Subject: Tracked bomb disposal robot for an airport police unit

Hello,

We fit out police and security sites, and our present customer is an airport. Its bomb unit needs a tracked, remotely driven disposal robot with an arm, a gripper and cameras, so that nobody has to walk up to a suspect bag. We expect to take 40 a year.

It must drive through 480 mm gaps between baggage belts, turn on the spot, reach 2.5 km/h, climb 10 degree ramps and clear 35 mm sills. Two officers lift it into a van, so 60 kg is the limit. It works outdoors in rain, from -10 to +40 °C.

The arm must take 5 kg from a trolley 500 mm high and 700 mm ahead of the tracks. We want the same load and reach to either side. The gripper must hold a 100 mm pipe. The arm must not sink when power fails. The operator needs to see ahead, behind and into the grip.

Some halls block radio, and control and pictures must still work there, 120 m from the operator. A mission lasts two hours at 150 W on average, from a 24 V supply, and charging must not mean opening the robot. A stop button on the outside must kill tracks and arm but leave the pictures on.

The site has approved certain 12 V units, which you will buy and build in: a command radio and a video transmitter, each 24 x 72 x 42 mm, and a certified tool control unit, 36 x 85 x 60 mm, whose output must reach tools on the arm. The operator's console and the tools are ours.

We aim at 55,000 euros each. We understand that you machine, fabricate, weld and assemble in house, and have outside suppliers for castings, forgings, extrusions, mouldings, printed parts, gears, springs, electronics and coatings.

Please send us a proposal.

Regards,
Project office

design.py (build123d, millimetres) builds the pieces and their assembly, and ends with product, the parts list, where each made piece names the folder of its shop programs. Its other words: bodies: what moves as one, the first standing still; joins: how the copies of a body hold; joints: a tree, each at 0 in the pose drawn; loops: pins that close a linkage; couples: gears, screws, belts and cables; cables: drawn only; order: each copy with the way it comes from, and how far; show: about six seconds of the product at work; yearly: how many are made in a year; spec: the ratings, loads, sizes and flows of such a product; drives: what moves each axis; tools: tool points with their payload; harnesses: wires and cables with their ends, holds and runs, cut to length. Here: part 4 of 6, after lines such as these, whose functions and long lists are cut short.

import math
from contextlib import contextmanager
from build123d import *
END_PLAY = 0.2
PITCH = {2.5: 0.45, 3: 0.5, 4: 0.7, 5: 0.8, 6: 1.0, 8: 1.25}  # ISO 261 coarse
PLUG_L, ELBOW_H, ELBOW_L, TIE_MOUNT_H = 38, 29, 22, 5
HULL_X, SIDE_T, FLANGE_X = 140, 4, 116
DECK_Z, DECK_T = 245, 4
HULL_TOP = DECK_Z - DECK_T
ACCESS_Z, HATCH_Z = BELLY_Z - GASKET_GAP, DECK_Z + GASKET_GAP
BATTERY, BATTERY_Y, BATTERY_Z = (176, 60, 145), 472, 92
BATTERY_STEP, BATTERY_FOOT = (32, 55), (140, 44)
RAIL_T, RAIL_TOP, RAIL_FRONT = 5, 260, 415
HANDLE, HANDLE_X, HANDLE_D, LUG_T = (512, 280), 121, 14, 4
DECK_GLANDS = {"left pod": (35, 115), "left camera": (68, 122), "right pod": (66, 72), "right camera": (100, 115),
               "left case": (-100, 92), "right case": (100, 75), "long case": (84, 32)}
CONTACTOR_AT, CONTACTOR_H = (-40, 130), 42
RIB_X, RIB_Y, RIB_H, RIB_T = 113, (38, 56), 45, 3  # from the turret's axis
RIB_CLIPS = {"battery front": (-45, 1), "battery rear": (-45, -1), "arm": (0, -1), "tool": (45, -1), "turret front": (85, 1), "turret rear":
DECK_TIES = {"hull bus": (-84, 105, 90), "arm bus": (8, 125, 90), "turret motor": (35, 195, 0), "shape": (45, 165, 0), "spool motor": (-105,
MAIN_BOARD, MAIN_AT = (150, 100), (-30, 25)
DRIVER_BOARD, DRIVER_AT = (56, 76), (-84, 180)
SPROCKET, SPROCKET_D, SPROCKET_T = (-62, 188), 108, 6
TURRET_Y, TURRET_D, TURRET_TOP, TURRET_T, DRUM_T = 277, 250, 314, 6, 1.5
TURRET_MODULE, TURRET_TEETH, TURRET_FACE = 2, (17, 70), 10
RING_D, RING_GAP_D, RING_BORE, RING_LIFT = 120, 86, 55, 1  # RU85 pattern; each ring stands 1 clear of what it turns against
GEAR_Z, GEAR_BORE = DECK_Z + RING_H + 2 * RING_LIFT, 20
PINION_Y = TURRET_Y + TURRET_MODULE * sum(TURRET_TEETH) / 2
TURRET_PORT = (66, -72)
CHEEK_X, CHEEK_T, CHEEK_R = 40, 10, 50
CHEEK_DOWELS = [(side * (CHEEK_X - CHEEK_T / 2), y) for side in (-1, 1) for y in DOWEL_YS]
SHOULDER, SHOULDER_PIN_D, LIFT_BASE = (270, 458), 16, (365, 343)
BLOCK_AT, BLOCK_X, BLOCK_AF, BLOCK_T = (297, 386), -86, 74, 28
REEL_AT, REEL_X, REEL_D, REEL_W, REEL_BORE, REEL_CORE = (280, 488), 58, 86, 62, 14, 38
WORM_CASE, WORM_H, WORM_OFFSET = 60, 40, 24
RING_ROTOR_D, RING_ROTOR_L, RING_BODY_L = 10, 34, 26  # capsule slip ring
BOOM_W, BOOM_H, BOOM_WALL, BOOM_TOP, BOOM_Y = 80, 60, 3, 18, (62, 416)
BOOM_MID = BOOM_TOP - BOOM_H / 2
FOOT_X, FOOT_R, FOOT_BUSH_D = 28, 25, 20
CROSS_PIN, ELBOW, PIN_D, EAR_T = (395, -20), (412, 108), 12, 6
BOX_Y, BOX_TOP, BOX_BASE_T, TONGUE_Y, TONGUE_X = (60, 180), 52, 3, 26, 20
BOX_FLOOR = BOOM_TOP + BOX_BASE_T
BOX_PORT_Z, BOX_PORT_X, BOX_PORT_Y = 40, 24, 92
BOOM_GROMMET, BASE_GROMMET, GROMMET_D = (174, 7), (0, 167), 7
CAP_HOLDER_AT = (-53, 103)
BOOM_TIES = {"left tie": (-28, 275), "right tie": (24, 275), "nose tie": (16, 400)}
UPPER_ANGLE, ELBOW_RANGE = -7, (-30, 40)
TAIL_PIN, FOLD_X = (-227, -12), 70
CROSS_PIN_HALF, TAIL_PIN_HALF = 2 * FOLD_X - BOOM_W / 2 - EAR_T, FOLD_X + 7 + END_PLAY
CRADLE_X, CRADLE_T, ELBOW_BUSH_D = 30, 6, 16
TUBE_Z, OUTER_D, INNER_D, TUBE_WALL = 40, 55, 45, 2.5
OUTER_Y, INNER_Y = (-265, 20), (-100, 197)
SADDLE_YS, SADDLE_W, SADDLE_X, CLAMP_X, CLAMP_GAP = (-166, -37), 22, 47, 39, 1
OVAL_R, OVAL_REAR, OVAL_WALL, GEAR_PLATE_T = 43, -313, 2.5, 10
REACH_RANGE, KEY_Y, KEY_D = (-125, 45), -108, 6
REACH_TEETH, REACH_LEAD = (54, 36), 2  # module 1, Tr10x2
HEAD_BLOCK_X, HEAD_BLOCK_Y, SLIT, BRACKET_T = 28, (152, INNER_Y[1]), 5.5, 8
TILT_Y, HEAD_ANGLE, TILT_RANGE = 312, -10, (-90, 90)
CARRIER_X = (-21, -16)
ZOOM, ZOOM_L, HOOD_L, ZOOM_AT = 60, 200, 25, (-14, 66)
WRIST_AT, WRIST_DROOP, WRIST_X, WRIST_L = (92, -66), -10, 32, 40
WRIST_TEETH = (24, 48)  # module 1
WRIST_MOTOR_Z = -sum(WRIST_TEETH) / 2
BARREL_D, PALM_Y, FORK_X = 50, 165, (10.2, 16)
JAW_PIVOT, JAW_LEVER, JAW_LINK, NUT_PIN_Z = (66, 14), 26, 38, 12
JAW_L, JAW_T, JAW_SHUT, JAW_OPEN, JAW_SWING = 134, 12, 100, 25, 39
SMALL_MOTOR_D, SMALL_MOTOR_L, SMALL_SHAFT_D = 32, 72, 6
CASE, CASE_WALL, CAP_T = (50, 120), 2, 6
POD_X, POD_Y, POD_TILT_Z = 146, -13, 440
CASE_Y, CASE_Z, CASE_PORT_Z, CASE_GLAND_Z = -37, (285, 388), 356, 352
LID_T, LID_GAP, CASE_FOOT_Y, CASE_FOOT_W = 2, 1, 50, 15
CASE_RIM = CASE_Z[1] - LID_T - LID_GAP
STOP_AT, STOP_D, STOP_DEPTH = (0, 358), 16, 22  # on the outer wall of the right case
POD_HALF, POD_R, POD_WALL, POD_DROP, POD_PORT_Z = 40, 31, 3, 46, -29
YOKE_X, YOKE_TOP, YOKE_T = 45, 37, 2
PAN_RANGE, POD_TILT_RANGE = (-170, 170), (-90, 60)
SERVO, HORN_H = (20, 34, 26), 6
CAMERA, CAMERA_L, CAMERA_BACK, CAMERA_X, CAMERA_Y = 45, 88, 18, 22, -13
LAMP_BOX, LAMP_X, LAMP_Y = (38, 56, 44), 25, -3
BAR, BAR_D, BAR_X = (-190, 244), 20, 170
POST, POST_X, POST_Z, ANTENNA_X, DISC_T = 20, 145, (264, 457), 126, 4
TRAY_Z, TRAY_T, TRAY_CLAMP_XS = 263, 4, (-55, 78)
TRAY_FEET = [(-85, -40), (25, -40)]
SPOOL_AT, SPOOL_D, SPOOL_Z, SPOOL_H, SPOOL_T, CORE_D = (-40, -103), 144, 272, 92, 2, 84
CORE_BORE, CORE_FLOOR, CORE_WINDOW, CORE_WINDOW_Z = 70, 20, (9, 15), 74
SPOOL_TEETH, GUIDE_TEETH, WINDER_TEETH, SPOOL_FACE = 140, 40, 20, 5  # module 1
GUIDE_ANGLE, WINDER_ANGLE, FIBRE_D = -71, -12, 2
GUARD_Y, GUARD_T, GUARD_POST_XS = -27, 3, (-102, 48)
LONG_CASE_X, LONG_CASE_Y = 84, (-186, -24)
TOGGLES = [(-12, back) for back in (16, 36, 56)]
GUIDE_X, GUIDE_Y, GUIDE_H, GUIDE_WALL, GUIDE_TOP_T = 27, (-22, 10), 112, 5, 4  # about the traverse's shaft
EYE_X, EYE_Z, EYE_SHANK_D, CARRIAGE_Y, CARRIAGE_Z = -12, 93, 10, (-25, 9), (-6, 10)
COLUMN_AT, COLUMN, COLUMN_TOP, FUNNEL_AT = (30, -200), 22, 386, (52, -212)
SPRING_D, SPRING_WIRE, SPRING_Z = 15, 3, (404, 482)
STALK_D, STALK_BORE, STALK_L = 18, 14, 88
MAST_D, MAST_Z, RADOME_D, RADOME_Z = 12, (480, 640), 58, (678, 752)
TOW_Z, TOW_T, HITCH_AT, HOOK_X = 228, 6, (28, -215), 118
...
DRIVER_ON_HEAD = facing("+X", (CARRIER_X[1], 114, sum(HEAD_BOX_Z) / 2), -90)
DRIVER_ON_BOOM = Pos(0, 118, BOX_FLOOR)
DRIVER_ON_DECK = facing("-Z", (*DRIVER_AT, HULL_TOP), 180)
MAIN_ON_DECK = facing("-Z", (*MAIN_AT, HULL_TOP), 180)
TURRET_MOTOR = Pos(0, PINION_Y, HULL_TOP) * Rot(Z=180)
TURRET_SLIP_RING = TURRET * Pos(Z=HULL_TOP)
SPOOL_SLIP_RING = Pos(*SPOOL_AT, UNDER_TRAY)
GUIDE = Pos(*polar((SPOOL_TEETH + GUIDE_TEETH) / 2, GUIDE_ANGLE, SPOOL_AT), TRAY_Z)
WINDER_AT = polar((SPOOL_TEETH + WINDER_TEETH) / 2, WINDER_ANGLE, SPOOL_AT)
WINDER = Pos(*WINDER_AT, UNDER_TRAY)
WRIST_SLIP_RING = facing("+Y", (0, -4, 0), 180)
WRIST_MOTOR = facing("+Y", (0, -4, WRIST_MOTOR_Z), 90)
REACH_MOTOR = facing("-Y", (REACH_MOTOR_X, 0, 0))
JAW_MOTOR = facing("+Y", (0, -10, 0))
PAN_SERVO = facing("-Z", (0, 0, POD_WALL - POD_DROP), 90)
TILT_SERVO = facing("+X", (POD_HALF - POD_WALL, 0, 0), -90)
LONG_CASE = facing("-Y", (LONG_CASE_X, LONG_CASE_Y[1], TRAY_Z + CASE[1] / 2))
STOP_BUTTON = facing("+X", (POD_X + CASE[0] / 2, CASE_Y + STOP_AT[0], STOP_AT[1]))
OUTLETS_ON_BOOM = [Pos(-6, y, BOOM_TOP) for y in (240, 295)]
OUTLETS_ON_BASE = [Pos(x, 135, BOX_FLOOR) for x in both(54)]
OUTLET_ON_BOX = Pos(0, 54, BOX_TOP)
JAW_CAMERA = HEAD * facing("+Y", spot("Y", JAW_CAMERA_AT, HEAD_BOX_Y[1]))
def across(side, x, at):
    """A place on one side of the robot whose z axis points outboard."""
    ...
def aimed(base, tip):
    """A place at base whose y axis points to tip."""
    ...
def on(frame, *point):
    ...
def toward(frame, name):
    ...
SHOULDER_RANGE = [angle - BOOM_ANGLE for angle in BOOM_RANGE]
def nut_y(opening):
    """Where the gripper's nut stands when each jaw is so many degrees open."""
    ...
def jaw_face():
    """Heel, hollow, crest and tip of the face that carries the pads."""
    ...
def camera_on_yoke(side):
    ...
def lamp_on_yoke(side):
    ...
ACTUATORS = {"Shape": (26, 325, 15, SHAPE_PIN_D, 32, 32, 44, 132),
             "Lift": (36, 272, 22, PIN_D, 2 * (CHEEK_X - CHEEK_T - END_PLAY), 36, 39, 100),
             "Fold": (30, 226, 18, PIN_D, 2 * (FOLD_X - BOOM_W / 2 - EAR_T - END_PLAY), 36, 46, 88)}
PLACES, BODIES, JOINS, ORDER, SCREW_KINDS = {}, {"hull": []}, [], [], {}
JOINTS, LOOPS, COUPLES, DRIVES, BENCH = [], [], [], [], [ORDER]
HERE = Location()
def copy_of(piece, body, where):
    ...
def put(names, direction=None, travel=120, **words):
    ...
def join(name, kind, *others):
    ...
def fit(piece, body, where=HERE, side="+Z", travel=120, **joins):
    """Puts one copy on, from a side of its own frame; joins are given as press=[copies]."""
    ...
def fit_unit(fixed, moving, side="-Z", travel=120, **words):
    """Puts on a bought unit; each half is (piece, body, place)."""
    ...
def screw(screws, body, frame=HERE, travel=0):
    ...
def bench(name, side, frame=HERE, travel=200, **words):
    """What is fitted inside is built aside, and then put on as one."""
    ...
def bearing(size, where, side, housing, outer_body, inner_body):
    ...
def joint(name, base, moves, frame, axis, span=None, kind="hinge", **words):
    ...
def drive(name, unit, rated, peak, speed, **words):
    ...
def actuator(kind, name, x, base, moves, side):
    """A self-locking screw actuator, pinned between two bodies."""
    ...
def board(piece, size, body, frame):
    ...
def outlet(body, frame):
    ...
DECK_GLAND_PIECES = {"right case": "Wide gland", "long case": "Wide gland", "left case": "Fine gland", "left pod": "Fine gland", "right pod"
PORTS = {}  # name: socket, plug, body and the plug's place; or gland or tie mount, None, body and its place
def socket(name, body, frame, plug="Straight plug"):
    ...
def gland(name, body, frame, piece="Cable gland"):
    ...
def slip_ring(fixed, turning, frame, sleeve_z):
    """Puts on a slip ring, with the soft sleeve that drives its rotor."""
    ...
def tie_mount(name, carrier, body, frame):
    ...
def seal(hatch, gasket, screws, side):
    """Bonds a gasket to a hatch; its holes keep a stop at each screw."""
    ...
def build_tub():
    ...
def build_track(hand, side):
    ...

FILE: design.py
def build_deck():
    gear_top, top = TURRET * Pos(Z=GEAR_Z + TURRET_FACE), TURRET * Pos(Z=TURRET_TOP)
    with bench("deck", "+Z"):
        deck = fit("Deck", "hull")
        fit("Apron", "hull", glue=[deck])
        seat = TURRET * Pos(Z=DECK_Z)
        ribs = {side: fit("Deck rib", "hull", seat * Rot(Z=turn), "-Z", glue=[deck]) for side, turn in ((1, 0), (-1, 180))}
        screw(RIB_SCREWS, "hull", seat)
        fit("Ring seat", "hull", seat)
        fit_unit(("Slewing ring outer", "hull", seat * Pos(Z=RING_LIFT)), ("Slewing ring inner", "turret", seat * Pos(Z=RING_LIFT)), "+Z")
        screw(RING_SCREWS, "hull", seat)
        screw(RING_RIB_SCREWS, "hull", seat)
        shaft = Pos(0, PINION_Y, HULL_TOP) * Rot(Z=-90)
        motor = fit_unit(("Turret motor", "hull", TURRET_MOTOR), ("Turret motor shaft", "turret pinion", shaft))
        screw(WORM_SCREWS, "hull", TURRET_MOTOR)
        pinion = fit("Turret pinion", "turret pinion", shaft * Pos(Z=GEAR_Z - HULL_TOP))
        screw(PINION_LOCK, "turret pinion", shaft * Pos(Z=GEAR_Z - HULL_TOP))
        pilot = fit("Gear pilot", "turret", TURRET * Pos(Z=GEAR_Z - RING_LIFT))
        gear = fit("Turret gear", "turret", gear_top)
        join(slip_ring("hull", "turret", TURRET_SLIP_RING, 24), "press", pilot)
        screw(SLIP_RING_SCREWS, "hull", TURRET_SLIP_RING)
        fit("Turret hub", "turret", gear_top)
        screw(HUB_SCREWS, "turret", gear_top)
        board("Main board", MAIN_BOARD, "hull", MAIN_ON_DECK)
        board("Hull driver", DRIVER_BOARD, "hull", DRIVER_ON_DECK)
        fit("Contactor", "hull", Pos(*CONTACTOR_AT, HULL_TOP), "-Z")
        screw(CONTACTOR_SCREWS, "hull")
        fit("Winder grommet", "hull", Pos(*WINDER_AT, DECK_Z), travel=20)
        fit("Deck grommet", "hull", Pos(*SPOOL_AT, DECK_Z), travel=20)
        for name, at in DECK_GLANDS.items():
            gland(f"deck {name}", "hull", Pos(*at, DECK_Z), DECK_GLAND_PIECES.get(name, "Cable gland"))
        for name, (x, side) in RIB_CLIPS.items():
            edge = TURRET * facing("-Z", (x, side * (RIB_Y[0] + RIB_T / 2), HULL_TOP - RIB_H), 90)
            PORTS[name] = [fit("Edge clip", "hull", edge, travel=15, clamp=[ribs[side]]), None, "hull", edge]
        for name, (x, y, turn) in DECK_TIES.items():
            tie_mount(name, deck, "hull", facing("-Z", (x, y, HULL_TOP), turn))
    screw(DECK_SCREWS, "hull")  # the deck, and all that is screwed through the tub, is bedded on sealant that is not drawn
    with bench("pedestal", "+Z"):
        fit("Turret plate", "turret", top)
        for hand, side in SIDES.items():
            with bench(f"{hand} cheek", "+Z"):
                plate = fit(f"{hand.title()} cheek", "turret")
                for x, y in CHEEK_DOWELS:
                    if side * x > 0:
                        fit("Cheek dowel", "turret", Pos(x, y, TURRET_TOP - TURRET_T), "-Z", 30, press=[plate])
        screw(CHEEK_SCREWS, "turret")
        socket("turret", "turret", top * Pos(*TURRET_PORT))
    screw(PLATE_SCREWS, "turret", top)
    fit("Cheek web", "turret", side="-Y")
    screw(WEB_SCREWS, "turret")
    with bench("drum", "+Z", travel=280):
        drum = fit("Turret drum", "turret", top)
        fit("Turret skirt", "turret", top, "-Z", weld=[drum])
    screw(DRUM_SCREWS, "turret", top)
    frame, reel = across(-1, (CHEEK_X - BLOCK_X) / 2, BLOCK_AT), across(1, REEL_X, REEL_AT)
    fit("Block shaft", "turret", frame)
    fit("Faceted block", "turret", across(-1, -BLOCK_X, BLOCK_AT))
    screw(BLOCK_SCREWS, "turret", frame)
    fit("Reel spindle", "turret", reel)
    screw(REEL_SCREW, "turret", reel)
    joint("turret", "hull", "turret", top, "+Z", (-180, 180))
    joint("turret pinion", "hull", "turret pinion", shaft, "+Z")
    COUPLES.append({"follows": "turret pinion", "drive": "turret", "ratio": -TURRET_TEETH[1] / TURRET_TEETH[0], "between": [pinion, gear]})
    drive("turret", motor, 30, 45, 15)


def build_reel():
    frame = across(1, REEL_X, REEL_AT)
    middle = frame * Pos(Z=REEL_W / 2)
    washer = fit("Reel washer", "turret", frame, glue=["Reel spindle-1"])
    with bench("reel", "+X"):
        core = fit("Reel core", "reel", frame)
        for turn in (0, 180):
            fit("Reel flange", "reel", middle * Rot(X=turn))
        screw(REEL_FLANGE_SCREWS, "reel", middle)
        line = copy_of("Twisted line", "reel", frame * Pos(Z=3))
        put([line], in_place="wound")
        join(line, "linked", core)
    screw(REEL_BOLT, "turret", frame)
    joint("reel", "turret", "reel", frame, "+Z", holds_by=[washer, core])


def pin(piece, body, frame, half, bolt=6):
    where = frame * facing("+X", (0, 0, 0))
    fit(piece, body, where, travel=2 * half + 10)
    screw(pin_bolts(half, bolt), body, where)


def build_lower_boom():
    body = "lower boom"
    ram = actuator("Lift", "lift", 0, "turret", body, "+Y")
    pin("Lift pin", "turret", Pos(0, *LIFT_BASE), CHEEK_X)
    with bench(body, "+Z"):
        foot = fit("Boom foot", body, LOWER)
        for side in SIDES.values():
            fit("Shoulder bush", body, LOWER * across(side, FOOT_X, (0, 0)), press=[foot])
        tube = fit("Lower boom", body, LOWER, "+Y")
        for name, at in BOOM_TIES.items():
            tie_mount(name, tube, body, LOWER * Pos(*at, BOOM_TOP) * Rot(Z=90))
        tie_mount("side tie", tube, body, LOWER * facing("+X", (BOOM_W / 2, 225, BOOM_MID), -40))
        screw(FOOT_SCREWS, body, LOWER)
        fit("Outlet selector", body, LOWER, "-Z")
        screw(SELECTOR_SCREWS, body, LOWER)
        for side in SIDES.values():
            fit("Boom grommet", body, LOWER * across(side, BOOM_W / 2, BOOM_GROMMET), travel=20)
        fit("Elbow ear", body, LOWER, "+X")
        fit("Elbow ear", body, LOWER * Pos(X=-BOOM_W - EAR_T), "-X")
        screw(EAR_SCREWS, body, LOWER)
        for place in EAR_SCREWS.places:
            fit("Lock nut M5", body, LOWER * place * facing("-Z", (0, 0, -EAR_SCREWS.grip)), travel=10)
        with bench("junction box", "+Z", LOWER):
            fit("Junction base", body, LOWER)
            fit("Boom grommet", body, LOWER * Pos(*BASE_GROMMET, BOX_FLOOR), travel=20)
            board("Boom driver", DRIVER_BOARD, body, LOWER * DRIVER_ON_BOOM)
            with bench("junction cover", "+Z", LOWER):
                fit("Junction box", body, LOWER)
                socket("boom supply", body, LOWER * facing("-Y", (0, TONGUE_Y, BOX_PORT_Z)))
                socket("elbow", body, LOWER * facing("+Y", (-BOX_PORT_X, BOX_Y[1], BOX_PORT_Z)))
                socket("upper boom", body, LOWER * facing("+Y", (BOX_PORT_X, BOX_Y[1], BOX_PORT_Z)))
                socket("lift", body, LOWER * facing("+X", (BOOM_W / 2, BOX_PORT_Y, BOX_PORT_Z)))
            screw(BOX_SCREWS, body, LOWER)
        screw(BASE_SCREWS, body, LOWER)
        for at in (*OUTLETS_ON_BOOM, *OUTLETS_ON_BASE, OUTLET_ON_BOX):
            outlet(body, LOWER * at)
        fit("Cap holder", body, LOWER * Pos(*CAP_HOLDER_AT, BOX_FLOOR), travel=15)
        fit("Dust cap", body, LOWER * Pos(*CAP_HOLDER_AT, BOX_FLOOR + 2), travel=15)
    pin("Shoulder pin", "turret", Pos(0, *SHOULDER), CHEEK_X, 8)
    joint("shoulder", "turret", body, LOWER, "+X", SHOULDER_RANGE)
    drive("shoulder", ram, 195, 250, 8)  # 2.1 kN at 93 mm, the shortest arm


def build_upper_boom():
    body, axis = "upper boom", GEARBOX * facing("+Y", (0, 0, 0))
    saddles = dict(zip(("Rear saddle", "Saddle"), SADDLE_YS))
    with bench("cradle", "+Z"):
        for hand, side in SIDES.items():
            out = "+X" if side > 0 else "-X"
            plate = fit(f"{hand.title()} cradle plate", body, UPPER, out)
            fit("Elbow bush", body, UPPER * across(side, CRADLE_X + CRADLE_T, (0, 0)), press=[plate])
            if side < 0:
                for piece, y in saddles.items():
                    fit(piece, body, UPPER * Pos(Y=y), "+X")
        for y in SADDLE_YS:
            screw(SADDLE_SCREWS, body, UPPER * Pos(Y=y))
    pin("Elbow pin", "lower boom", UPPER, BOOM_W / 2 + EAR_T, 8)
    fit("Tail spacer", body, UPPER * across(1, -CRADLE_X, TAIL_PIN), "+Y")
    rams = []
    for hand, side in SIDES.items():
        fit("Tail sleeve", body, UPPER * across(side, CRADLE_X + CRADLE_T, TAIL_PIN))
        rams.append(actuator("Fold", f"{hand} fold", side * FOLD_X, "lower boom", body, "+X" if side > 0 else "-X"))
    pin("Cross pin", "lower boom", LOWER * Pos(0, *CROSS_PIN), CROSS_PIN_HALF)
    pin("Tail pin", body, UPPER * Pos(0, *TAIL_PIN), TAIL_PIN_HALF, 8)
    joint("elbow", "lower boom", body, UPPER, "+X", ELBOW_RANGE)
    drive("elbow", rams[0], 95, 130, 10)

    piston_at = UPPER * facing("+Y", (0, INNER_Y[0], TUBE_Z))
    screw_gear_at = GEARBOX * facing("-Y", (0, -GEAR_PLATE_T, 0))
    shaft = GEARBOX * REACH_MOTOR * Rot(Z=180 / REACH_TEETH[0])
    with bench("telescope", "+Z", UPPER):
        plate = fit("Gear plate", body, GEARBOX)
        with bench("lead screw", "+Z", axis, 80):  # the front bearing is pressed up to the screw's shoulder, then into the plate by its outer ring
            lead_screw, nut = fit_unit(("Lead screw", "lead screw", axis), ("Lead nut", "inner boom", piston_at))
            join(bearing("608", axis * Pos(Z=13), "-Z", plate, body, "lead screw"), "press", lead_screw)
        rear = bearing("608", axis * Pos(Z=-GEAR_PLATE_T), "-Z", plate, body, "lead screw")  # driven by both rings; the anvil backs plate and screw
        join(rear, "press", lead_screw)
        screw_gear = fit("Reach screw gear", "lead screw", screw_gear_at)
        fit("Lock nut M8", "lead screw", screw_gear_at * Pos(Z=17), travel=20)  # sets the bearings' play, and takes the pull
        screw(SCREW_GEAR_LOCK, "lead screw", screw_gear_at)
        fit("Guide piston", "inner boom", piston_at)
        screw(NUT_LOCK, "inner boom", piston_at)
        fit("Inner tube", "inner boom", piston_at)
        screw(PISTON_SCREWS, "inner boom", piston_at)
        tube = fit("Outer tube", body, GEARBOX, "+Y", 460)
        screw(SPIGOT_SCREWS, body, GEARBOX)
        fit("Key pin", "inner boom", UPPER * facing("-Z", (0, KEY_Y, TUBE_Z - 11)), press=["Guide piston-1"])
        for piece in ("Rear slot cover", "Front slot cover"):
            fit(piece, body, UPPER, "-Z", 20, glue=[tube])
        mouth = UPPER * facing("+Y", (0, OUTER_Y[1], TUBE_Z))
        fit("Guide bush", body, mouth, travel=230, press=[tube])
        screw(BUSH_SCREWS, body, mouth)
        motor = fit_unit(("Reach gearmotor", body, GEARBOX * REACH_MOTOR), ("Reach motor shaft", "reach motor", shaft))
        screw(motor_screws(GEAR_PLATE_T), body, GEARBOX * REACH_MOTOR)
        motor_gear = fit("Reach motor gear", "reach motor", shaft * Pos(Z=GEAR_PLATE_T))
        screw(GEAR_LOCK, "reach motor", shaft * Pos(Z=GEAR_PLATE_T))
        fit("Gear cover", body, GEARBOX, "-Y")
        screw(OVAL_SCREWS, body, GEARBOX)
    for piece, y in saddles.items():
        fit(f"{piece} cap", body, UPPER * Pos(Y=y), clamp=[tube] if piece == "Saddle" else [])
        screw(CLAMP_SCREW, body, UPPER * Pos(Y=y))
        screw(CLAMP_KNOB, body, UPPER * Pos(Y=y))
    joint("telescope", body, "inner boom", piston_at, "+Z", REACH_RANGE, "slide")
    joint("lead screw", body, "lead screw", axis, "+Z")
    joint("reach motor", body, "reach motor", shaft, "-Z")
    COUPLES.append({"follows": "lead screw", "drive": "telescope", "ratio": -360 / REACH_LEAD, "between": [lead_screw, nut], "unit": True})
    COUPLES.append({"follows": "reach motor", "drive": "lead screw", "ratio": -REACH_TEETH[1] / REACH_TEETH[0], "between": [motor_gear, screw_gear]})
    drive("telescope", motor, 650, 900, 11)  # at full reach and load the guides stand 77 apart, and rub with 480 N at a friction of 0.3


def build_camera(name, kind, body, frame, side, length, plate):
    with bench(name, "+Z", frame):
        case = fit(f"{kind} case", body, frame)
        fit(f"{kind} bezel", body, frame * Pos(Y=length - 4), "+Y", glue=[case])
        fit(f"{kind} module", body, frame, "-Y", length + 10)
        if side == CAMERA:
            fit("Camera lid", body, frame)
            screw(CAMERA_LID_SCREWS, body, frame)
        fit(f"{kind} back", body, frame, "-Y")
        screw(back_screws(side), body, frame)
        gland(name, body, frame * facing("-Y", (0, 2 - CAMERA_BACK, 0)), "Fine gland" if body == "head" else "Cable gland")
    screw(camera_screws(side, plate), body, frame)
    return case


def build_gripper():
    spindle_at = WRIST * facing("+Y", (0, 0, 0))
    gear_at = WRIST * facing("-Y", (0, 20, 0), 180)
    half_tooth = 180 / WRIST_TEETH[0]
    case = fit("Wrist case", "head", WRIST)
    front = bearing("6805", spindle_at * Pos(Z=WRIST_L - 7), "+Z", case, "head", "gripper")
    spindle = fit("Wrist spindle", "gripper", spindle_at, press=[front])  # a hollow anvil backs the inner ring through the empty rear seat
    rear = bearing("6805", spindle_at * Pos(Z=20), "-Z", case, "head", "gripper")  # driven by both rings; the anvil backs case and spindle
    join(rear, "press", spindle)
    gear = fit("Wrist gear", "gripper", gear_at)
    screw(WRIST_GEAR_LOCK, "gripper", gear_at)
    screw(WRIST_PLUG, "head", WRIST)
    with bench("wrist cover", "-Y", WRIST):
        fit("Wrist cover", "head", WRIST)
        shaft = WRIST * facing("+Y", (0, -4, WRIST_MOTOR_Z), -half_tooth)
        motor = fit_unit(("Roll gearmotor", "head", WRIST * WRIST_MOTOR), ("Roll motor shaft", "roll motor", shaft))
        screw(motor_screws(4), "head", WRIST * WRIST_MOTOR)
        pinion_at = WRIST * facing("-Y", (0, 20, WRIST_MOTOR_Z), half_tooth)
        pinion = fit("Wrist pinion", "roll motor", pinion_at, "-Z")
        screw(GEAR_LOCK, "roll motor", pinion_at)
        join(slip_ring("head", "gripper", WRIST * WRIST_SLIP_RING, 28), "press", spindle)
        screw(SLIP_RING_SCREWS, "head", WRIST * WRIST_SLIP_RING)
    screw(WRIST_COVER_SCREWS, "head", WRIST)
    joint("wrist roll", "head", "gripper", WRIST, "+Y")
    joint("roll motor", "head", "roll motor", shaft, "+Z")
    COUPLES.append({"follows": "roll motor", "drive": "wrist roll", "ratio": -WRIST_TEETH[1] / WRIST_TEETH[0], "between": [pinion, gear]})
    drive("wrist roll", motor, 5, 8, 60)

    with bench("hand", "+Y", WRIST):
        palm = fit("Palm", "gripper", PALM)
        motor = fit_unit(("Jaw gearmotor", "gripper", PALM * JAW_MOTOR), ("Jaw screw", "jaw screw", PALM * JAW_MOTOR))
        screw(motor_screws(16), "gripper", PALM * JAW_MOTOR)
        nut_at = PALM * Pos(Y=nut_y(JAW_OPEN))
        nut = fit("Jaw nut", "jaw nut", nut_at, "+Y")
        travel = [nut_y(opening) - nut_y(JAW_OPEN) for opening in (JAW_SWING, 0.2)]
        joint("grip", "gripper", "jaw nut", nut_at, "+Y", travel, "slide")
        for name, half in (("upper jaw", PALM), ("lower jaw", PALM * Rot(Y=180))):
            pivot = half * Pos(0, *JAW_PIVOT)
            heel, lever = Vector(0, nut_y(JAW_OPEN), NUT_PIN_Z), Vector(0, *polar(JAW_LEVER, JAW_SHUT + JAW_OPEN, JAW_PIVOT))
            with bench(name, "+Z", half):
                jaw = fit("Jaw", name, pivot * Rot(X=JAW_OPEN))
                fit("Jaw bush", name, pivot * facing("+X", (END_PLAY - FORK_X[0], 0, 0)), press=[jaw])
                face = [Vector(0, *corner) for corner in jaw_face()]
                for pad, start, end, back in zip(("Flank pad", "Flank pad", "Tip pad"), face, face[1:], (0.5, 5, 0)):
                    fit(pad, name, pivot * Rot(X=JAW_OPEN) * aimed(start, end) * Pos(Y=back), "-Z", 20, glue=[jaw])
                links = [fit("Jaw link", f"{name} link", half * Pos(X=side * (JAW_T / 2 + 1.8)) * aimed(heel, lever), out) for side, out in ((-1, "-X"), (1, "+X"))]
                fit("Link pin", f"{name} link", half * facing("+X", lever - Vector(10, 0, 0)), press=links)
            fit("Jaw pin", "gripper", pivot * facing("+X", (-FORK_X[1], 0, 0)), press=[palm])
            fit("Link pin", f"{name} link", half * facing("+X", heel - Vector(10, 0, 0)), press=links)
            joint(name, "gripper", name, pivot, "+X")
            joint(f"{name} link", "jaw nut", f"{name} link", half * Pos(heel), "+X")
            LOOPS.append({"between": [f"{name} link", name], "at": on(half, *lever), "axis": toward(half, "+X")})
    screw(PALM_SCREWS, "gripper", PALM)
    joint("jaw screw", "gripper", "jaw screw", PALM, "+Y")
    COUPLES.append({"follows": "jaw screw", "drive": "grip", "ratio": -360 / PITCH[8], "between": [motor[1], nut]})
    drive("grip", motor, 1100, 1400, 2)  # 175 N at the middle of the hooks; the driver's 1.03 A limit gives the peak


def build_head():
    stage = "inner boom"
    fit("Head block", stage, UPPER, "+Y", clamp=["Inner tube-1"])
    screw(PINCH_SCREWS, stage, UPPER)
    fit("Lead outrigger", stage, UPPER, "-Z", 30)
    screw(OUTRIGGER_SCREWS, stage, UPPER)
    fit("Tilt bracket", stage, UPPER, "+X")
    screw(BRACKET_SCREWS, stage, UPPER)
    face = facing("-X", (HEAD_BLOCK_X - WORM_H, 0, 0))
    motor = fit_unit(("Tilt motor", stage, UPPER * Pos(0, TILT_Y, TUBE_Z) * face), ("Tilt motor flange", "head", HEAD * face), "+Z")
    screw(TILT_SCREWS, stage, UPPER)
    fit("Tool carrier", "head", HEAD, "-X")
    screw(CARRIER_SCREWS, "head", HEAD)
    board("Head driver", DRIVER_BOARD, "head", HEAD * DRIVER_ON_HEAD)
    build_camera("head camera", "Camera", "head", HEAD * CAMERA_ON_HEAD, CAMERA, CAMERA_L, 5)
    zoom = build_camera("zoom camera", "Zoom", "head", HEAD * ZOOM_ON_HEAD, ZOOM, ZOOM_L - HOOD_L, 5)
    tie_mount("head camera tie", zoom, "head", HEAD * facing("+X", (CARRIER_X[0], 15, ZOOM_AT[1] + 21)))
    tie_mount("zoom camera tie", zoom, "head", HEAD * facing("+Z", (CARRIER_X[0] - 13, 25, ZOOM_AT[1] + ZOOM / 2), 90))
    with bench("gripper", "-X"):
        build_gripper()
    screw(WRIST_SCREWS, "head", WRIST)
    with bench("head box", "+X"):
        fit("Head box", "head", HEAD)
        for name, port in HEAD_PORTS.items():
            gland(f"box {name}", "head", HEAD * port, "Wide gland" if name == "bus" else "Fine gland")
        fit("Jaw camera", "head", JAW_CAMERA, travel=20)
    screw(HEAD_BOX_SCREWS, "head", HEAD)
    joint("head tilt", stage, "head", HEAD, "+X", TILT_RANGE)
    drive("head tilt", motor, 28, 45, 15)

def build_pod(hand, side):
    pod, head, frame = f"{hand} pod", f"{hand} camera", Pos(side * POD_X, POD_Y, POD_TILT_Z)
    shell = fit("Pod", pod, frame)
    socket(pod, pod, frame * facing("-Y", (0, -POD_R, POD_PORT_Z)), "Elbow plug")
    fit("Socket nut", pod, frame * facing("+Y", (0, POD_WALL - POD_R, POD_PORT_Z)), travel=70)
    units = []
    for servo, horn, body in ((PAN_SERVO, PAN_SERVO * Rot(Z=-90), "hull"), (TILT_SERVO, TILT_SERVO, head)):
        units.append(fit_unit(("Servo", pod, frame * servo), ("Servo horn", body, frame * horn), path=[toward(servo, "-Z") * (HORN_H + 0.5), (0, 70, 0)]))
        screw(SERVO_SCREWS, pod, frame * servo)
    fit("Pod cover", pod, frame, "+Y")
    put([copy_of("Tapping screw", pod, frame * facing("+Y", (x, POD_R, z))) for x, z in POD_COVER_HOLES], way("+Y"), 12)
    with bench(f"{hand} yoke", "+Z"):
        fit("Pod yoke", head, frame)
        case = build_camera(head, "Camera", head, frame * camera_on_yoke(side), CAMERA, CAMERA_L, YOKE_T)
        fit("Camera cap", head, frame * camera_on_yoke(side) * across(side, CAMERA / 2, (45, 0)), glue=[case])
        lamp = frame * lamp_on_yoke(side)
        with bench(f"{hand} lamp box", "+Z"):
            fit("Lamp box", head, lamp)
            fit("Lamp", head, lamp * facing("+Y", (0, LAMP_BOX[1] / 2, 20)))
            socket(f"{hand} lamp top", head, lamp * Pos(0, -14, LAMP_BOX[2]), "Elbow plug")
            socket(f"{hand} lamp rear", head, lamp * facing("-Y", (0, -LAMP_BOX[1] / 2, 20), 90), "Elbow plug")
        screw(LAMP_SCREWS, head, lamp)
    screw(YOKE_SCREWS, head, frame)
    fit("Yoke pin", pod, frame * across(-1, POD_HALF, (0, 0)), travel=20, glue=[shell])
    joint(f"{hand} camera pan", "hull", pod, frame, "+Z", PAN_RANGE)
    joint(f"{hand} camera tilt", pod, head, frame, "+X", POD_TILT_RANGE)
    for axis, unit in zip(("pan", "tilt"), units):
        drive(f"{hand} camera {axis}", unit, 1, 1.5, 30)


def build_side_case(hand, side):
    centre = Pos(side * POD_X, CASE_Y)
    handed = Rot(Z=0 if side > 0 else 180)
    floor, lid = centre * Pos(Z=CASE_Z[0] + CAP_T / 2) * handed, centre * Pos(Z=CASE_RIM - 1 - CAP_T / 2)
    with bench(f"{hand} radio", "+Z"):
        fit("Case floor", "hull", floor)
        fit("Command radio" if side < 0 else "Video transmitter", "hull", floor * Pos(Z=CAP_T / 2))
        screw(RADIO_SCREWS, "hull", floor)
        for y in both(CASE_FOOT_Y, CASE_Y):
            fit("Case foot", "hull", Pos(Y=y) * handed, "-Z")
        screw(CASE_FOOT_SCREWS, "hull", floor)
    return centre, floor, lid


def build_rear_deck():
    fit("Side rail", "hull", side="+Z")
    fit("Side rail", "hull", Pos(X=-2 * HULL_X - RAIL_T), "+Z")
    screw(RAIL_SCREWS, "hull")


def build_cases():
    frames = {hand: build_side_case(hand, side) for hand, side in SIDES.items()}
    screw(CASE_SCREWS, "hull")
    for hand, side in SIDES.items():
        centre, floor, lid = frames[hand]
        fit(f"{hand.title()} case", "hull", centre * Pos(Z=CASE_Z[0] - 1))
        screw(CAP_SCREWS, "hull", floor)
        outboard = centre * Rot(Z=0 if side > 0 else 180)
        fit("Side cover", "hull", outboard, "+X")
        screw(SIDE_COVER_SCREWS, "hull", outboard)
        socket(f"{hand} case", "hull", centre * facing("-Y", (0, -CASE[1] / 2, CASE_PORT_Z), -90), "Coax plug")
        fit("Socket nut", "hull", centre * facing("+Y", (0, CASE_WALL - CASE[1] / 2, CASE_PORT_Z)), travel=20)
        gland(f"{hand} case front", "hull", centre * facing("+Y", (0, CASE[1] / 2, CASE_GLAND_Z)), DECK_GLAND_PIECES[f"{hand} case"])
        fit("Gland nut", "hull", centre * facing("-Y", (0, CASE[1] / 2 - CASE_WALL, CASE_GLAND_Z)), travel=20)
    tie_mount("pod tie", "Right case-1", "hull", facing("-X", (POD_X - CASE[0] / 2, CASE_Y - CASE_FOOT_Y, 366), 90))
    fit("Stop button", "hull", STOP_BUTTON)
    fit("Switch nut", "hull", STOP_BUTTON * facing("-Z", (0, 0, -CASE_WALL)), travel=STOP_DEPTH + 2)
    build_tray()
    for hand, side in SIDES.items():
        _, _, lid = frames[hand]
        with bench(f"{hand} pod", "+Z"):
            build_pod(hand, side)
            fit("Pod foot", "hull", Pos(side * POD_X, POD_Y, CASE_Z[1]), "-Z")
            cover = fit("Case lid", "hull", lid, "-Z")
            screw(PAN_SCREWS, "hull", lid)
            fit("Lid gasket", "hull", Pos(side * POD_X, CASE_Y, CASE_RIM + LID_GAP), "-Z", 20, glue=[cover])
        screw(CAP_SCREWS, "hull", lid)
        screw(LID_SCREWS, "hull", lid)


def on_spool_gear(angle, teeth):
    """Turns a gear that stands at that angle from the spool into mesh."""
    return Rot(Z=angle + 180 + (180 + angle * SPOOL_TEETH) / teeth)


def build_tray():
    spool, gear_z = Pos(*SPOOL_AT, SPOOL_Z), SPOOL_Z - SPOOL_T - SPOOL_FACE
    with bench("tow bar", "-Y"):
        fit("Tow plate", "hull")
        for x in TRAY_CLAMP_XS:
            fit("Tray clamp", "hull", Pos(x, *BAR))
            screw(TOW_SCREWS, "hull", Pos(x, *BAR))
        hitch = fit("Hitch block", "hull")
        screw(HITCH_SCREW, "hull")
        fit("Hitch clip", "hull", Pos(HITCH_AT[0] + 11, HITCH_AT[1], TOW_Z + 10), "-Y", 50, clamp=[hitch])
    fit("Snap hook", "hook", Pos(HOOK_X, BAR[0], BAR[1] - 1.4), "-Y")
    fit("Crossbar", "hull", across(1, 0, BAR), travel=2 * BAR_X)
    joint("hook", "hull", "hook", Pos(HOOK_X, *BAR), "+X", slack=True)
    fit("Left post block", "hull", side="-X")
    fit("Right post block", "hull", side="+X")
    screw(BLOCK_RAIL_SCREWS, "hull")
    for side in SIDES.values():
        fit("Tube plug", "hull", across(side, BAR_X, BAR), travel=20, press=["Crossbar-1"])
    for x in (*TRAY_CLAMP_XS, *both(BAR_X - 13)):
        screw(BAR_LOCK, "hull", Pos(x, *BAR))
    for at in TRAY_FEET:
        fit("Tray spacer", "hull", Pos(*at, DECK_Z))
    with bench("tray", "+Z", travel=320):
        tray = fit("Spool tray", "hull")
        stub = fit("Spool stub", "hull", Pos(*SPOOL_AT, TRAY_Z))
        sleeve = slip_ring("hull", "spool", SPOOL_SLIP_RING, 28)
        screw(STUB_SCREWS, "hull", SPOOL_SLIP_RING)
        shaft = WINDER * on_spool_gear(WINDER_ANGLE, WINDER_TEETH)
        motor = fit_unit(("Winder gearmotor", "hull", WINDER), ("Winder motor shaft", "winder", shaft))
        screw(motor_screws(TRAY_T), "hull", WINDER)
        pinion = fit("Winder pinion", "winder", shaft * Pos(Z=gear_z - UNDER_TRAY))
        screw(WINDER_LOCK, "winder", shaft * Pos(Z=gear_z - UNDER_TRAY))
        with bench("long case", "+Z"):
            fit("Long case", "hull", LONG_CASE)
            for x, z in TOGGLES:
                fit("Toggle switch", "hull", LONG_CASE * facing("+Y", (x, CASE[1] / 2, z)), "-Z", 20)
                fit("Toggle nut", "hull", PLACES["Toggle switch"][-1], travel=20)
            fit("Tool control unit", "hull", Pos(LONG_CASE_X, 0, TRAY_Z + CASE_WALL), "-Y")
            for piece, z, out in (("Case front", CAP_T / 2 + 1, "-Z"), ("Case back", LONG_CASE_Y[1] - LONG_CASE_Y[0] - CAP_T / 2 - 1, "+Z")):
                fit(piece, "hull", LONG_CASE * Pos(Z=z), out)
                screw(CAP_SCREWS, "hull", LONG_CASE * Pos(Z=z))
            fit("Case cover", "hull", side="-X")
            screw(CASE_COVER_SCREWS, "hull")
            gland("long case", "hull", LONG_CASE * facing("-Z", (0, 10, 1)), DECK_GLAND_PIECES["long case"])
        screw(TOOL_UNIT_SCREWS, "hull")
        for x in GUARD_POST_XS:
            fit("Guard post", "hull", Pos(X=x - GUARD_POST_XS[0]))
        screw(GUARD_POST_SCREWS, "hull")
        fit("Spool guard", "hull", side="+Y")
        screw(GUARD_SCREWS, "hull")
        fit("Traverse bush", "hull", GUIDE, press=[tray])
        spindle_at, eye = GUIDE * on_spool_gear(GUIDE_ANGLE, GUIDE_TEETH), GUIDE * Pos(Z=EYE_Z)
        with bench("traverse", "+Z"):
            spindle, carriage = fit_unit(("Traverse shaft", "traverse shaft", spindle_at), ("Traverse", "traverse", eye))
            guide_gear = fit("Guide gear", "traverse shaft", spindle_at * Pos(Z=gear_z - TRAY_Z), "-Z", press=[spindle])
            fit("Long eyelet", "traverse", eye * facing("-Y", (EYE_X, CARRIAGE_Y[0], 0)), glue=[carriage])
        for x in GUIDE_CHEEK_XS:
            fit("Guide cheek", "hull", GUIDE * Pos(X=x - GUIDE_CHEEK_XS[1]))
        screw(GUIDE_SCREWS, "hull", GUIDE)
        with bench("guide top", "+Z"):
            top = fit("Guide top", "hull", GUIDE)
            fit("Traverse bush", "hull", GUIDE * facing("-Z", (0, 0, GUIDE_H)), press=[top])
        screw(GUIDE_TOP_SCREWS, "hull", GUIDE)
        fit("Guide sill", "hull", GUIDE, "-Y")
        screw(GUIDE_SILL_SCREWS, "hull", GUIDE)
        fit("Funnel column", "hull")
        screw(COLUMN_SCREW, "hull")
    screw(TRAY_FOOT_SCREWS, "hull")
    screw(TRAY_SCREWS, "hull", Pos(TRAY_CLAMP_XS[0], *BAR))
    with bench("spool", "+Z"):
        core = fit("Spool core", "spool", spool, press=[sleeve])
        for z in (7, 0):
            join(bearing("6804", spool * Pos(Z=z), "-Z", core, "spool", "hull"), "press", stub)
        fit("Spool flange", "spool", spool, "-Z")
        gear = fit("Spool gear", "spool", Pos(*SPOOL_AT, gear_z), "-Z")
        screw(SPOOL_FOOT_SCREWS, "spool", spool)
        fit("Fibre converter", "spool", spool * Pos(Z=CORE_FLOOR))
        screw(CONVERTER_SCREWS, "spool", spool, SPOOL_H)
    fit("Spool flange", "spool", spool * Pos(Z=SPOOL_H + SPOOL_T))
    fit("Spool cap", "spool", spool)
    screw(SPOOL_TOP_SCREWS, "spool", spool)
    fibre = copy_of("Fibre cable", "spool", spool)
    put([fibre], in_place="wound")
    join(fibre, "linked", core)
    joint("spool", "hull", "spool", spool, "+Z")
    joint("winder", "hull", "winder", WINDER, "+Z")
    joint("traverse shaft", "hull", "traverse shaft", GUIDE, "+Z")
    joint("traverse", "hull", "traverse", eye, "+Z", (gear_z + SPOOL_FACE - TRAY_Z + END_PLAY - CARRIAGE_Z[0] - EYE_Z, GUIDE_H - 2 - CARRIAGE_Z[1] - EYE_Z), "slide")
    COUPLES.append({"follows": "winder", "drive": "spool", "ratio": -SPOOL_TEETH / WINDER_TEETH, "between": [pinion, gear]})
    COUPLES.append({"follows": "traverse shaft", "drive": "spool", "ratio": -SPOOL_TEETH / GUIDE_TEETH, "between": [guide_gear, gear]})
    COUPLES.append({"follows": "traverse", "drive": "traverse shaft", "ratio": FIBRE_D * GUIDE_TEETH / SPOOL_TEETH / 360,
                    "between": [carriage, spindle], "unit": True})
    drive("spool", motor, 0.15, 0.15, 1260)  # held to 3 N on the fibre by its driver; it takes up 0.9 m/s, and runs free to pay out


def build_masts():
    fit("Funnel socket", "hull")
    screw(SOCKET_BLOCK_SCREW, "hull")
    stud = fit("Spring stud", "hull", Pos(*FUNNEL_AT, SPRING_Z[0]))
    screw(STALK_LOCK, "hull")
    fit("Short eyelet", "hull", facing("-Z", (*FUNNEL_AT, COLUMN_TOP)), travel=20, glue=[stud])
    spring = fit("Funnel spring", "hull", Pos(*FUNNEL_AT, SPRING_Z[0]), press=[stud])
    stud = fit("Spring stud", "hull", facing("-Z", (*FUNNEL_AT, SPRING_Z[1])), "-Z", press=[spring])
    with bench("funnel", "+Z"):
        stalk = fit("Funnel stalk", "hull", Pos(*FUNNEL_AT, SPRING_Z[1] + 6), press=[stud])
        fit("Funnel", "hull", Pos(*FUNNEL_AT, SPRING_Z[1] + 6 + STALK_L), press=[stalk])
    tops = [Pos(side * POST_X, BAR[0], POST_Z[1]) * Rot(Z=0 if side > 0 else 180) for side in SIDES.values()]
    for top in tops:
        fit("Antenna post", "hull", top)
    screw(POST_SCREWS, "hull")
    for top, side in zip(tops, SIDES.values()):
        fit("Antenna disc", "hull", top)
        screw(DISC_SCREWS, "hull", top)
        fit("Coax elbow", "hull", Pos(side * ANTENNA_X, BAR[0], POST_Z[1]), "-Z", 20)
    fit("Whip antenna", "hull", Pos(-ANTENNA_X, BAR[0], POST_Z[1] + DISC_T))
    mast = Pos(ANTENNA_X, BAR[0])
    collar = fit("Mast collar", "hull", mast * Pos(Z=POST_Z[1] + DISC_T))
    tube = fit("Mast tube", "hull", mast * Pos(Z=MAST_Z[0]), glue=[collar])
    sleeve = fit("Mast sleeve", "hull", mast * Pos(Z=MAST_Z[1]), glue=[tube])
    dish = fit("Radome dish", "hull", mast * Pos(Z=RADOME_Z[0]), press=[sleeve])
    fit("Video antenna", "hull", mast * Pos(Z=RADOME_Z[0]), glue=[dish])
    fit("Radome", "hull", mast * Pos(Z=RADOME_Z[0]), glue=[dish])


def close_up():
    """The hatch slides out under the front rail, and the pack lifts out behind it."""
    fit("Left handle lug", "hull")
    fit("Right handle lug", "hull")
    screw(LUG_SCREWS, "hull")
    fit("Front rail", "hull", across(1, 0, HANDLE), "+Y", 40)
    screw(HANDLE_SCREWS, "hull")
    fit("Battery", "hull", Pos(0, BATTERY_Y, BATTERY_Z), travel=220)
    with bench("battery hatch", "+Z", path=[(0, 0, 14), (0, 150, 0)]):
        hatch = fit("Battery hatch", "hull")
        seal(hatch, "Battery gasket", HATCH_SCREWS, "-Z")
        fit("Battery pad", "hull", facing("-Z", (0, BATTERY_Y, HATCH_Z)), glue=[hatch])
    screw(HATCH_SCREWS, "hull")


build_tub()
build_rear_deck()
for hand_name, hand_side in SIDES.items():
    build_track(hand_name, hand_side)
build_deck()
close_up()
build_lower_boom()
build_reel()
build_upper_boom()
build_head()
build_cases()
build_masts()

for port in PORTS.values():
    if port[1]:
        port[1] = LAST_PLUG = fit(*port[1:], travel=12)
with bench("belly hatch", "-Z", travel=40):
    seal(fit("Belly hatch", "hull"), "Belly gasket", ACCESS_SCREWS, "+Z")
screw(ACCESS_SCREWS, "hull")


# ======================================================================== wiring
# Supply rails
#   BATTERY  24 V, 30 A   battery pack with its fuse > master switch > contactor and main board; it is charged in place through the socket in the nose
#   DRIVE    24 V, 30 A   contactor of 80 A, whose coil runs through the stop button; blade fuses: 20 A each track, 10 A the arm, 5 A the hull's driver
#   +12V     12 V, 4 A    converter on the main board, with a resettable fuse for each lead: servos, cameras, lamps, radios, fibre converter, tool control unit
#   +5V      5 V, 0.5 A   regulator on each board: its logic and the position sensors, which are absolute and stay on when the drives are stopped
#   TOOL     isolated     from the tool control unit, dead until it is armed by its switch and by command; it touches no board, and not the frame
# Loads                               driver                 cable
#   track motors, brakes, encoders    their own power stage  Track, Track data; the stop button also takes their enable, and the brakes close
#   track shape actuators             hull driver J1, J2     Left shape, Right shape
#   turret motor, winder              hull driver J3, J4     Turret motor, Winder
#   lift actuator                     boom driver J1         Lift socket, Lift
#   fold actuators                    boom driver J3, J4     Left socket, Left boom; Right socket, Right boom
#   telescope motor                   boom driver J2         Left socket, Left boom
#   tilt, roll and jaw motors         head driver J1 to J3   Right boom; Roll motor; Wrist ring, Jaw motor
#   outlets on the boom               outlet selector        Long case, Turret, Shoulder, Boom supply; then a pair to each outlet
#   pan and tilt servos, cameras      RS-485 pair (A, B)     Pod, Camera, Head camera, Zoom camera, Jaw camera; one camera at a time drives the VIDEO pair
#   stop button, contactor coil       main board J8, J2      Right case, Coil
DECK_BUS = ["+12V", "GND", "A", "B", "VIDEO+", "VIDEO-"]
CONTROL_BUS, HEAD_BUS = DECK_BUS[:4], ["DRIVE", "GND", "+12V", *DECK_BUS[2:]]
ARM_BUS = [*HEAD_BUS[:5], "DRIVE", "GND", *HEAD_BUS[5:]]
STOP_LOOP, TRACK_DATA, TOOL_LINE = ["LOGIC", "STOP"], ["STOP", "A", "B"], ["TOOL+", "TOOL-"]
DECK_PLUGS = {name: (f"J{k}", nets) for k, (name, nets) in enumerate((
    ("long case", CONTROL_BUS), ("right case", DECK_BUS + STOP_LOOP), ("right pod", CONTROL_BUS), ("right camera", DECK_BUS),
    ("left camera", DECK_BUS), ("left pod", CONTROL_BUS), ("left case", CONTROL_BUS), ("spool", DECK_BUS)), 7)}
MAIN, HULL_DRIVER, BOOM_DRIVER, HEAD_DRIVER = "Main board-1", "Hull driver-1", "Boom driver-1", "Head driver-1"
COLOURS = {"GND": "black", "+12V": "orange", "+5V": "violet", "A": "white", "B": "blue", "VIDEO+": "yellow", "VIDEO-": "grey", "POS": "green"}
TWISTED, PAIR_D = ("A", "VIDEO+"), 1.8  # each of these nets is twisted with the next
WORM_LEAD = ("+Y", -98, 17 - WORM_OFFSET, -WORM_H / 2 - 2)
COIL_D, COIL_TURNS, CORD_D = 34, 21, 4.5
CUT_LENGTHS = {
    "Battery": [125, 79, 82, 34, 68, 150, 165], "Charge": [110], "Coil": [70], "Hull bus": [65, 39], "Arm bus": [90, 130, 60],
    "Turret motor": [115, 95, 85, 70], "Winder": [265, 210], "Left track": [60], "Left track data": [75], "Left shape": [155, 125],
    "Right track": [110], "Right track data": [90], "Right shape": [125, 190, 125], "Long case": [120, 120, 65, 280, 75], "Toggle 1": [70],
    "Toggle 2": [70], "Toggle 3": [70], "Spool": [160], "Spool core": [85], "Fibre": [455], "Left case": [135, 165, 56], "Left pod": [205, 560],
    "Left camera": [230, 620], "Left pan servo": [55], "Left tilt servo": [31], "Left lamp box": [23, 45], "Left camera lead": [49, 245],
    "Left radio tail": [47], "Left feeder": [145, 135], "Right case": [160, 165, 56, 80], "Right pod": [145, 255, 290], "Right camera": [230, 545],
    "Right pan servo": [55], "Right tilt servo": [31], "Right lamp box": [23, 45], "Right camera lead": [49, 190], "Right radio tail": [47],
    "Right feeder": [145, 135], "Mast": [215], "Turret": [150], "Shoulder": [205], "Boom supply": [72, 105, 80, 120], "Outlet 1": [115],
    "Outlet 2": [175], "Outlet 3": [80], "Outlet 4": [85], "Lift socket": [56], "Lift": [180, 250], "Left socket": [64, 77], "Right socket": [66, 66],
    "Left boom": [60, 185, 435], "Right boom": [61, 130, 2420, 145, 220, 190, 70, 55, 65], "Head camera": [49, 195, 95, 105],
    "Zoom camera": [49, 155, 130, 85], "Jaw camera": [55], "Roll motor": [205, 80], "Wrist ring": [220, 75], "Jaw motor": [125],
}
HARNESSES = []


def motor_nets(k):
    return [f"M{k}A", f"M{k}B", "+5V", f"POS{k}", "GND"]


def header(board_copy, reference):
    return {"board": board_copy, "ref": reference, "fitted_in_place": True, "keyed": "numbered sleeves"}


def lead(copy, frame, out, *point, by="lead", **words):
    """Wires that leave a unit at a point of its frame."""
    place = frame * facing(out, point)
    return {"on": copy, "by": by, "at": place.position, "out": toward(place, "+Z"), "row": toward(place, "+X"), **words}


def round_lead(copy, place, pins, by="lead"):
    return lead(copy, place, "+Z", 0, 0, 0, by=by, pins={str(k): on(place, *at, 0) for k, at in enumerate(circle_of(pins, 6), 1)})


def cups(name, pins):
    """The solder cups behind a panel socket."""
    return round_lead(PORTS[name][0], PORTS[name][3] * facing("-Z", (0, 0, -5)), pins, "solder")


def plug(name):
    socket_copy, plug_copy, _, frame = PORTS[name]
    kind = {"Straight": "push-pull 12", "Elbow": "push-pull 6", "Coax": "BNC"}[plug_copy.split()[0]]
    outlet_at = ("+Z", 0, 0, PLUG_L) if plug_copy.startswith("Straight") else ("+X", ELBOW_L, 0, ELBOW_H)
    return lead(socket_copy, frame, *outlet_at, by=kind, drawn=plug_copy, fitted_in_place=True, keyed="keyways of the shell")


def stator(k, pins):
    return round_lead(f"Slip ring-{k}", PLACES["Slip ring"][k - 1] * facing("-Z", (0, 0, -RING_BODY_L)), pins)


def rotor(k, pins):
    return round_lead(f"Slip ring rotor-{k}", PLACES["Slip ring"][k - 1] * Pos(Z=RING_ROTOR_L), pins)


def grip(name):
    copy, _, _, frame = PORTS[name]
    return {"by": copy, "at": on(frame, 0, 0, 7), "along": toward(frame, "+Z")}


def tie(name, bundle):
    copy, _, _, frame = PORTS[name]
    return {"tie": copy, "at": on(frame, 0, 0, TIE_MOUNT_H + bundle / 2), "along": toward(frame, "+X")}


def through(frame, *points):
    return [on(frame, *point) for point in points]


def wires(nets, start, end, power, amps, signal=None, skip=(0, 0)):
    """One wire for each net, pin to like pin; skip passes over pins that other wires take."""
    rows = []
    for pin, net in enumerate(nets, 1):
        kind = net.split(">")[-1].rstrip("1234")
        light = kind in ("+5V", "A", "B", "VIDEO+", "VIDEO-", "POS") or "+5V" in nets and kind == "GND"
        size = f"{signal if light and signal else power} {COLOURS.get(kind, 'brown' if kind.endswith(('B', '-')) else 'red')}"
        rows.append([net, f"{start}.{pin + skip[0]}", f"{end}.{pin + skip[1]}", size, 0.05 if light else min(amps, 0.7) if kind in ("+12V", *TOOL_LINE) else amps])
    return rows


def run(*via, cover="sleeve", **words):
    return {"via": list(via), **({"cover": cover} if cover else {}), **words}


def cable(kind, d, rows):
    """These wires as the cores of one cable."""
    cores = [[net, start.split(".")[1], end.split(".")[1], size.split()[-1], amps] for net, start, end, size, amps in rows]
    return {"kind": kind, "d": d, "from": rows[0][1].split(".")[0], "to": rows[0][2].split(".")[0], "cores": cores}


def harness(name, stops, runs, rows, after=LAST_PLUG):
    """stops: the ends and holds by name. Each stretch of the runs gets its cut length in turn. Data and video go as pairs, or the whole run is twisted."""
    cut = iter(CUT_LENGTHS.get(name, ()))
    for one in runs:
        one["via"] = [item for stop in one["via"][:-1] for item in ([stop, next(cut, 0)] if isinstance(stop, str) else [stop])] + one["via"][-1:]
    pairs = [] if runs[0].get("cover") == "twisted" else [rows[k:k + 2] for k, row in enumerate(rows) if row[0] in TWISTED]
    HARNESSES.append({"name": name, "after": after, "ends": {key: stop for key, stop in stops.items() if "along" not in stop},
                      "holds": {key: stop for key, stop in stops.items() if "along" in stop}, "runs": runs,
                      "wires": [row for row in rows if not any(row in pair for pair in pairs)],
                      "cables": [cable("2x0.14 twisted pair, fine-stranded robot cable", PAIR_D, pair) for pair in pairs]})


def link(name, nets, size, amps, *way_points, signal=None, cover=None, after=LAST_PLUG):
    """A harness without branches, from its first stop to its last."""
    labels = ["a", *(f"hold {k}" if isinstance(item, dict) else item for k, item in enumerate(way_points[1:-1], 1)), "b"]
    stops = {label: item for label, item in zip(labels, way_points) if isinstance(item, dict)}
    harness(name, stops, [run(*labels, cover=cover)], wires(nets, "a", "b", size, amps, signal), after)


def ready_made(name, kind, d, *way_points, after=LAST_PLUG):
    link(name, [], None, 0, *way_points, after=after)
    HARNESSES[-1]["cables"] = [{"kind": kind, "d": d, "from": "a", "to": "b"}]


def branch(reference, net):
    """A supply's name behind the fuse of one plug."""
    return f"{net}_{reference}" if net in ("DRIVE", "+12V") else net


def fused(reference, nets):
    return [net if branch(reference, net) == net else f"{branch(reference, net)}>{net}" for net in nets]


def coiled(*points):
    """A retractile cord that hangs in a loop. Its jacket of thermoplastic polyurethane is set on a mandrel at 120 C, and is its spring."""
    spine, steps, helix = Edge.make_spline([Vector(p) for p in points]), 8 * COIL_TURNS, []
    for k in range(steps + 1):
        share = k / steps
        x, y = polar(COIL_D / 2 * min(1, k / 6, (steps - k) / 6), 45 * k)
        along = spine.tangent_at(share)
        out = along.cross(spine.tangent_at(0.5).cross(Vector(0, 0, 1))).normalized()
        helix.append(spine.position_at(share) + out * x + along.cross(out) * y)
    return helix


def wire_hull():
    step_x, step_z = (BATTERY[0] - BATTERY_STEP[0]) / 2, BATTERY_Z + BATTERY[2] - BATTERY_STEP[1]
    contactor = Pos(*CONTACTOR_AT, HULL_TOP - CONTACTOR_H)
    harness("Battery", {"pack": lead("Battery-1", HERE, "+Z", -step_x, BATTERY_Y + 10, step_z, by="XT90"), "main": header(MAIN, "J1"),
                        "switch": lead("Master switch-1", PLACES["Master switch"][0], "-Z", 0, 0, -34, by="solder", pitch=11),
                        "studs": lead("Contactor-1", contactor, "+Y", 0, 0, 0, by="ring M5", row=(0, 0, -1), pins={"1": on(contactor, -10, 0, 0), "2": on(contactor, 10, 0, 0)}),
                        "nose": {"at": (-75, 385, 190), "along": (0, 1, 0)}, "front": tie("battery front", 11), "rear": tie("battery rear", 11),
                        "fork": {"at": (-42, 205, 185), "along": (0, 1, 0)}},
            [run("pack", (-72, 455, 226), "nose", "front", "rear", "fork", "studs", cover=None), run("switch", (-108, 440, 172), "nose", cover=None),
             run("fork", (-48, 150, 168), (-52, 105, 185), "main", cover=None)],
            [["PACK", "pack.2", "switch.1", "6 mm2 silicone red", 30], ["BATTERY", "switch.2", "studs.1", "6 mm2 silicone red", 30],
             ["BATTERY", "studs.1", "main.1", "6 mm2 silicone red", 3], ["GND", "pack.1", "main.2", "6 mm2 silicone black", 30],
             ["DRIVE", "studs.2", "main.3", "6 mm2 silicone red", 28]])
    link("Charge", ["GND", "CHARGER"], "AWG18 silicone", 5, cups("charge", 2), (100, 505, 212), (80, 485, 218),
         lead("Battery-1", HERE, "+Z", step_x, BATTERY_Y, step_z, by="XT30"))
    link("Coil", ["STOP", "COIL"], "AWG22", 0.15, header(MAIN, "J2"), (-14, 90, 205), lead("Contactor-1", contactor * Rot(Z=45), "-Y", 0, -19, 15), cover="twisted")
    link("Hull bus", fused("J6", ARM_BUS[:7]), "AWG20 PTFE", 2, header(MAIN, "J6"), (-84, 80, 205), tie("hull bus", 5), header(HULL_DRIVER, "J5"), cover="braid")
    link("Arm bus", fused("J5", ARM_BUS), "AWG20 PTFE", 4.4, header(MAIN, "J5"), (3, 85, 200), tie("arm bus", 6), tie("arm", 6),
         (0, 266, 192), stator(1, 9), cover="braid")
    link("Turret motor", motor_nets(3), "AWG24 PTFE", 1, header(HULL_DRIVER, "J3"), (-35, 198, 208), tie("turret motor", 4), (78, 208, 205),
         tie("turret rear", 4), tie("turret front", 4), lead("Turret motor-1", TURRET_MOTOR, *WORM_LEAD), cover="braid")
    link("Winder", motor_nets(4)[:2], "AWG24 PTFE", 0.2, header(HULL_DRIVER, "J4"), (-118, 160, 205), (-120, 60, 205), tie("spool motor", 3), (-95, -115, 222),
         (-40, -138, 226), lead("Winder gearmotor-1", WINDER, "-X", 1 - SMALL_MOTOR_D / 2, 0, -40), cover="braid")
    for k, (hand, side) in enumerate(SIDES.items(), 1):
        motor, can = f"Track motor-{k}", Pos(0, *SPROCKET) * Rot(X=-30)
        link(f"{hand.title()} track", fused(f"J{k + 2}", ["GND", "DRIVE"]), "AWG12 silicone", 9.2, header(MAIN, f"J{k + 2}"), lead(motor, can, "+Y", side * 34, 34, 0))
        link(f"{hand.title()} track data", TRACK_DATA, "AWG22 silicone", 0.05, header(MAIN, f"J{k + 14}"), lead(motor, can, "+Y", side * 54, 34, 0), cover="twisted")
        _, _, _, _, _, _, offset, motor_l = ACTUATORS["Shape"]
        inside = [(-98, 185, 195), (-85, 235, 170)] if side < 0 else [(-35, 174, 210), tie("shape", 5), (92, 190, 200), (92, 255, 168)]
        link(f"{hand.title()} shape", motor_nets(k), "AWG22 silicone", 1.3, header(HULL_DRIVER, f"J{k}"), *inside, grip(f"{hand} side"), (side * 176, 250, 172),
             lead(f"Shape actuator-{k}", PLACES["Shape actuator"][k - 1], "+Y", 0, motor_l, offset), cover="sleeve")
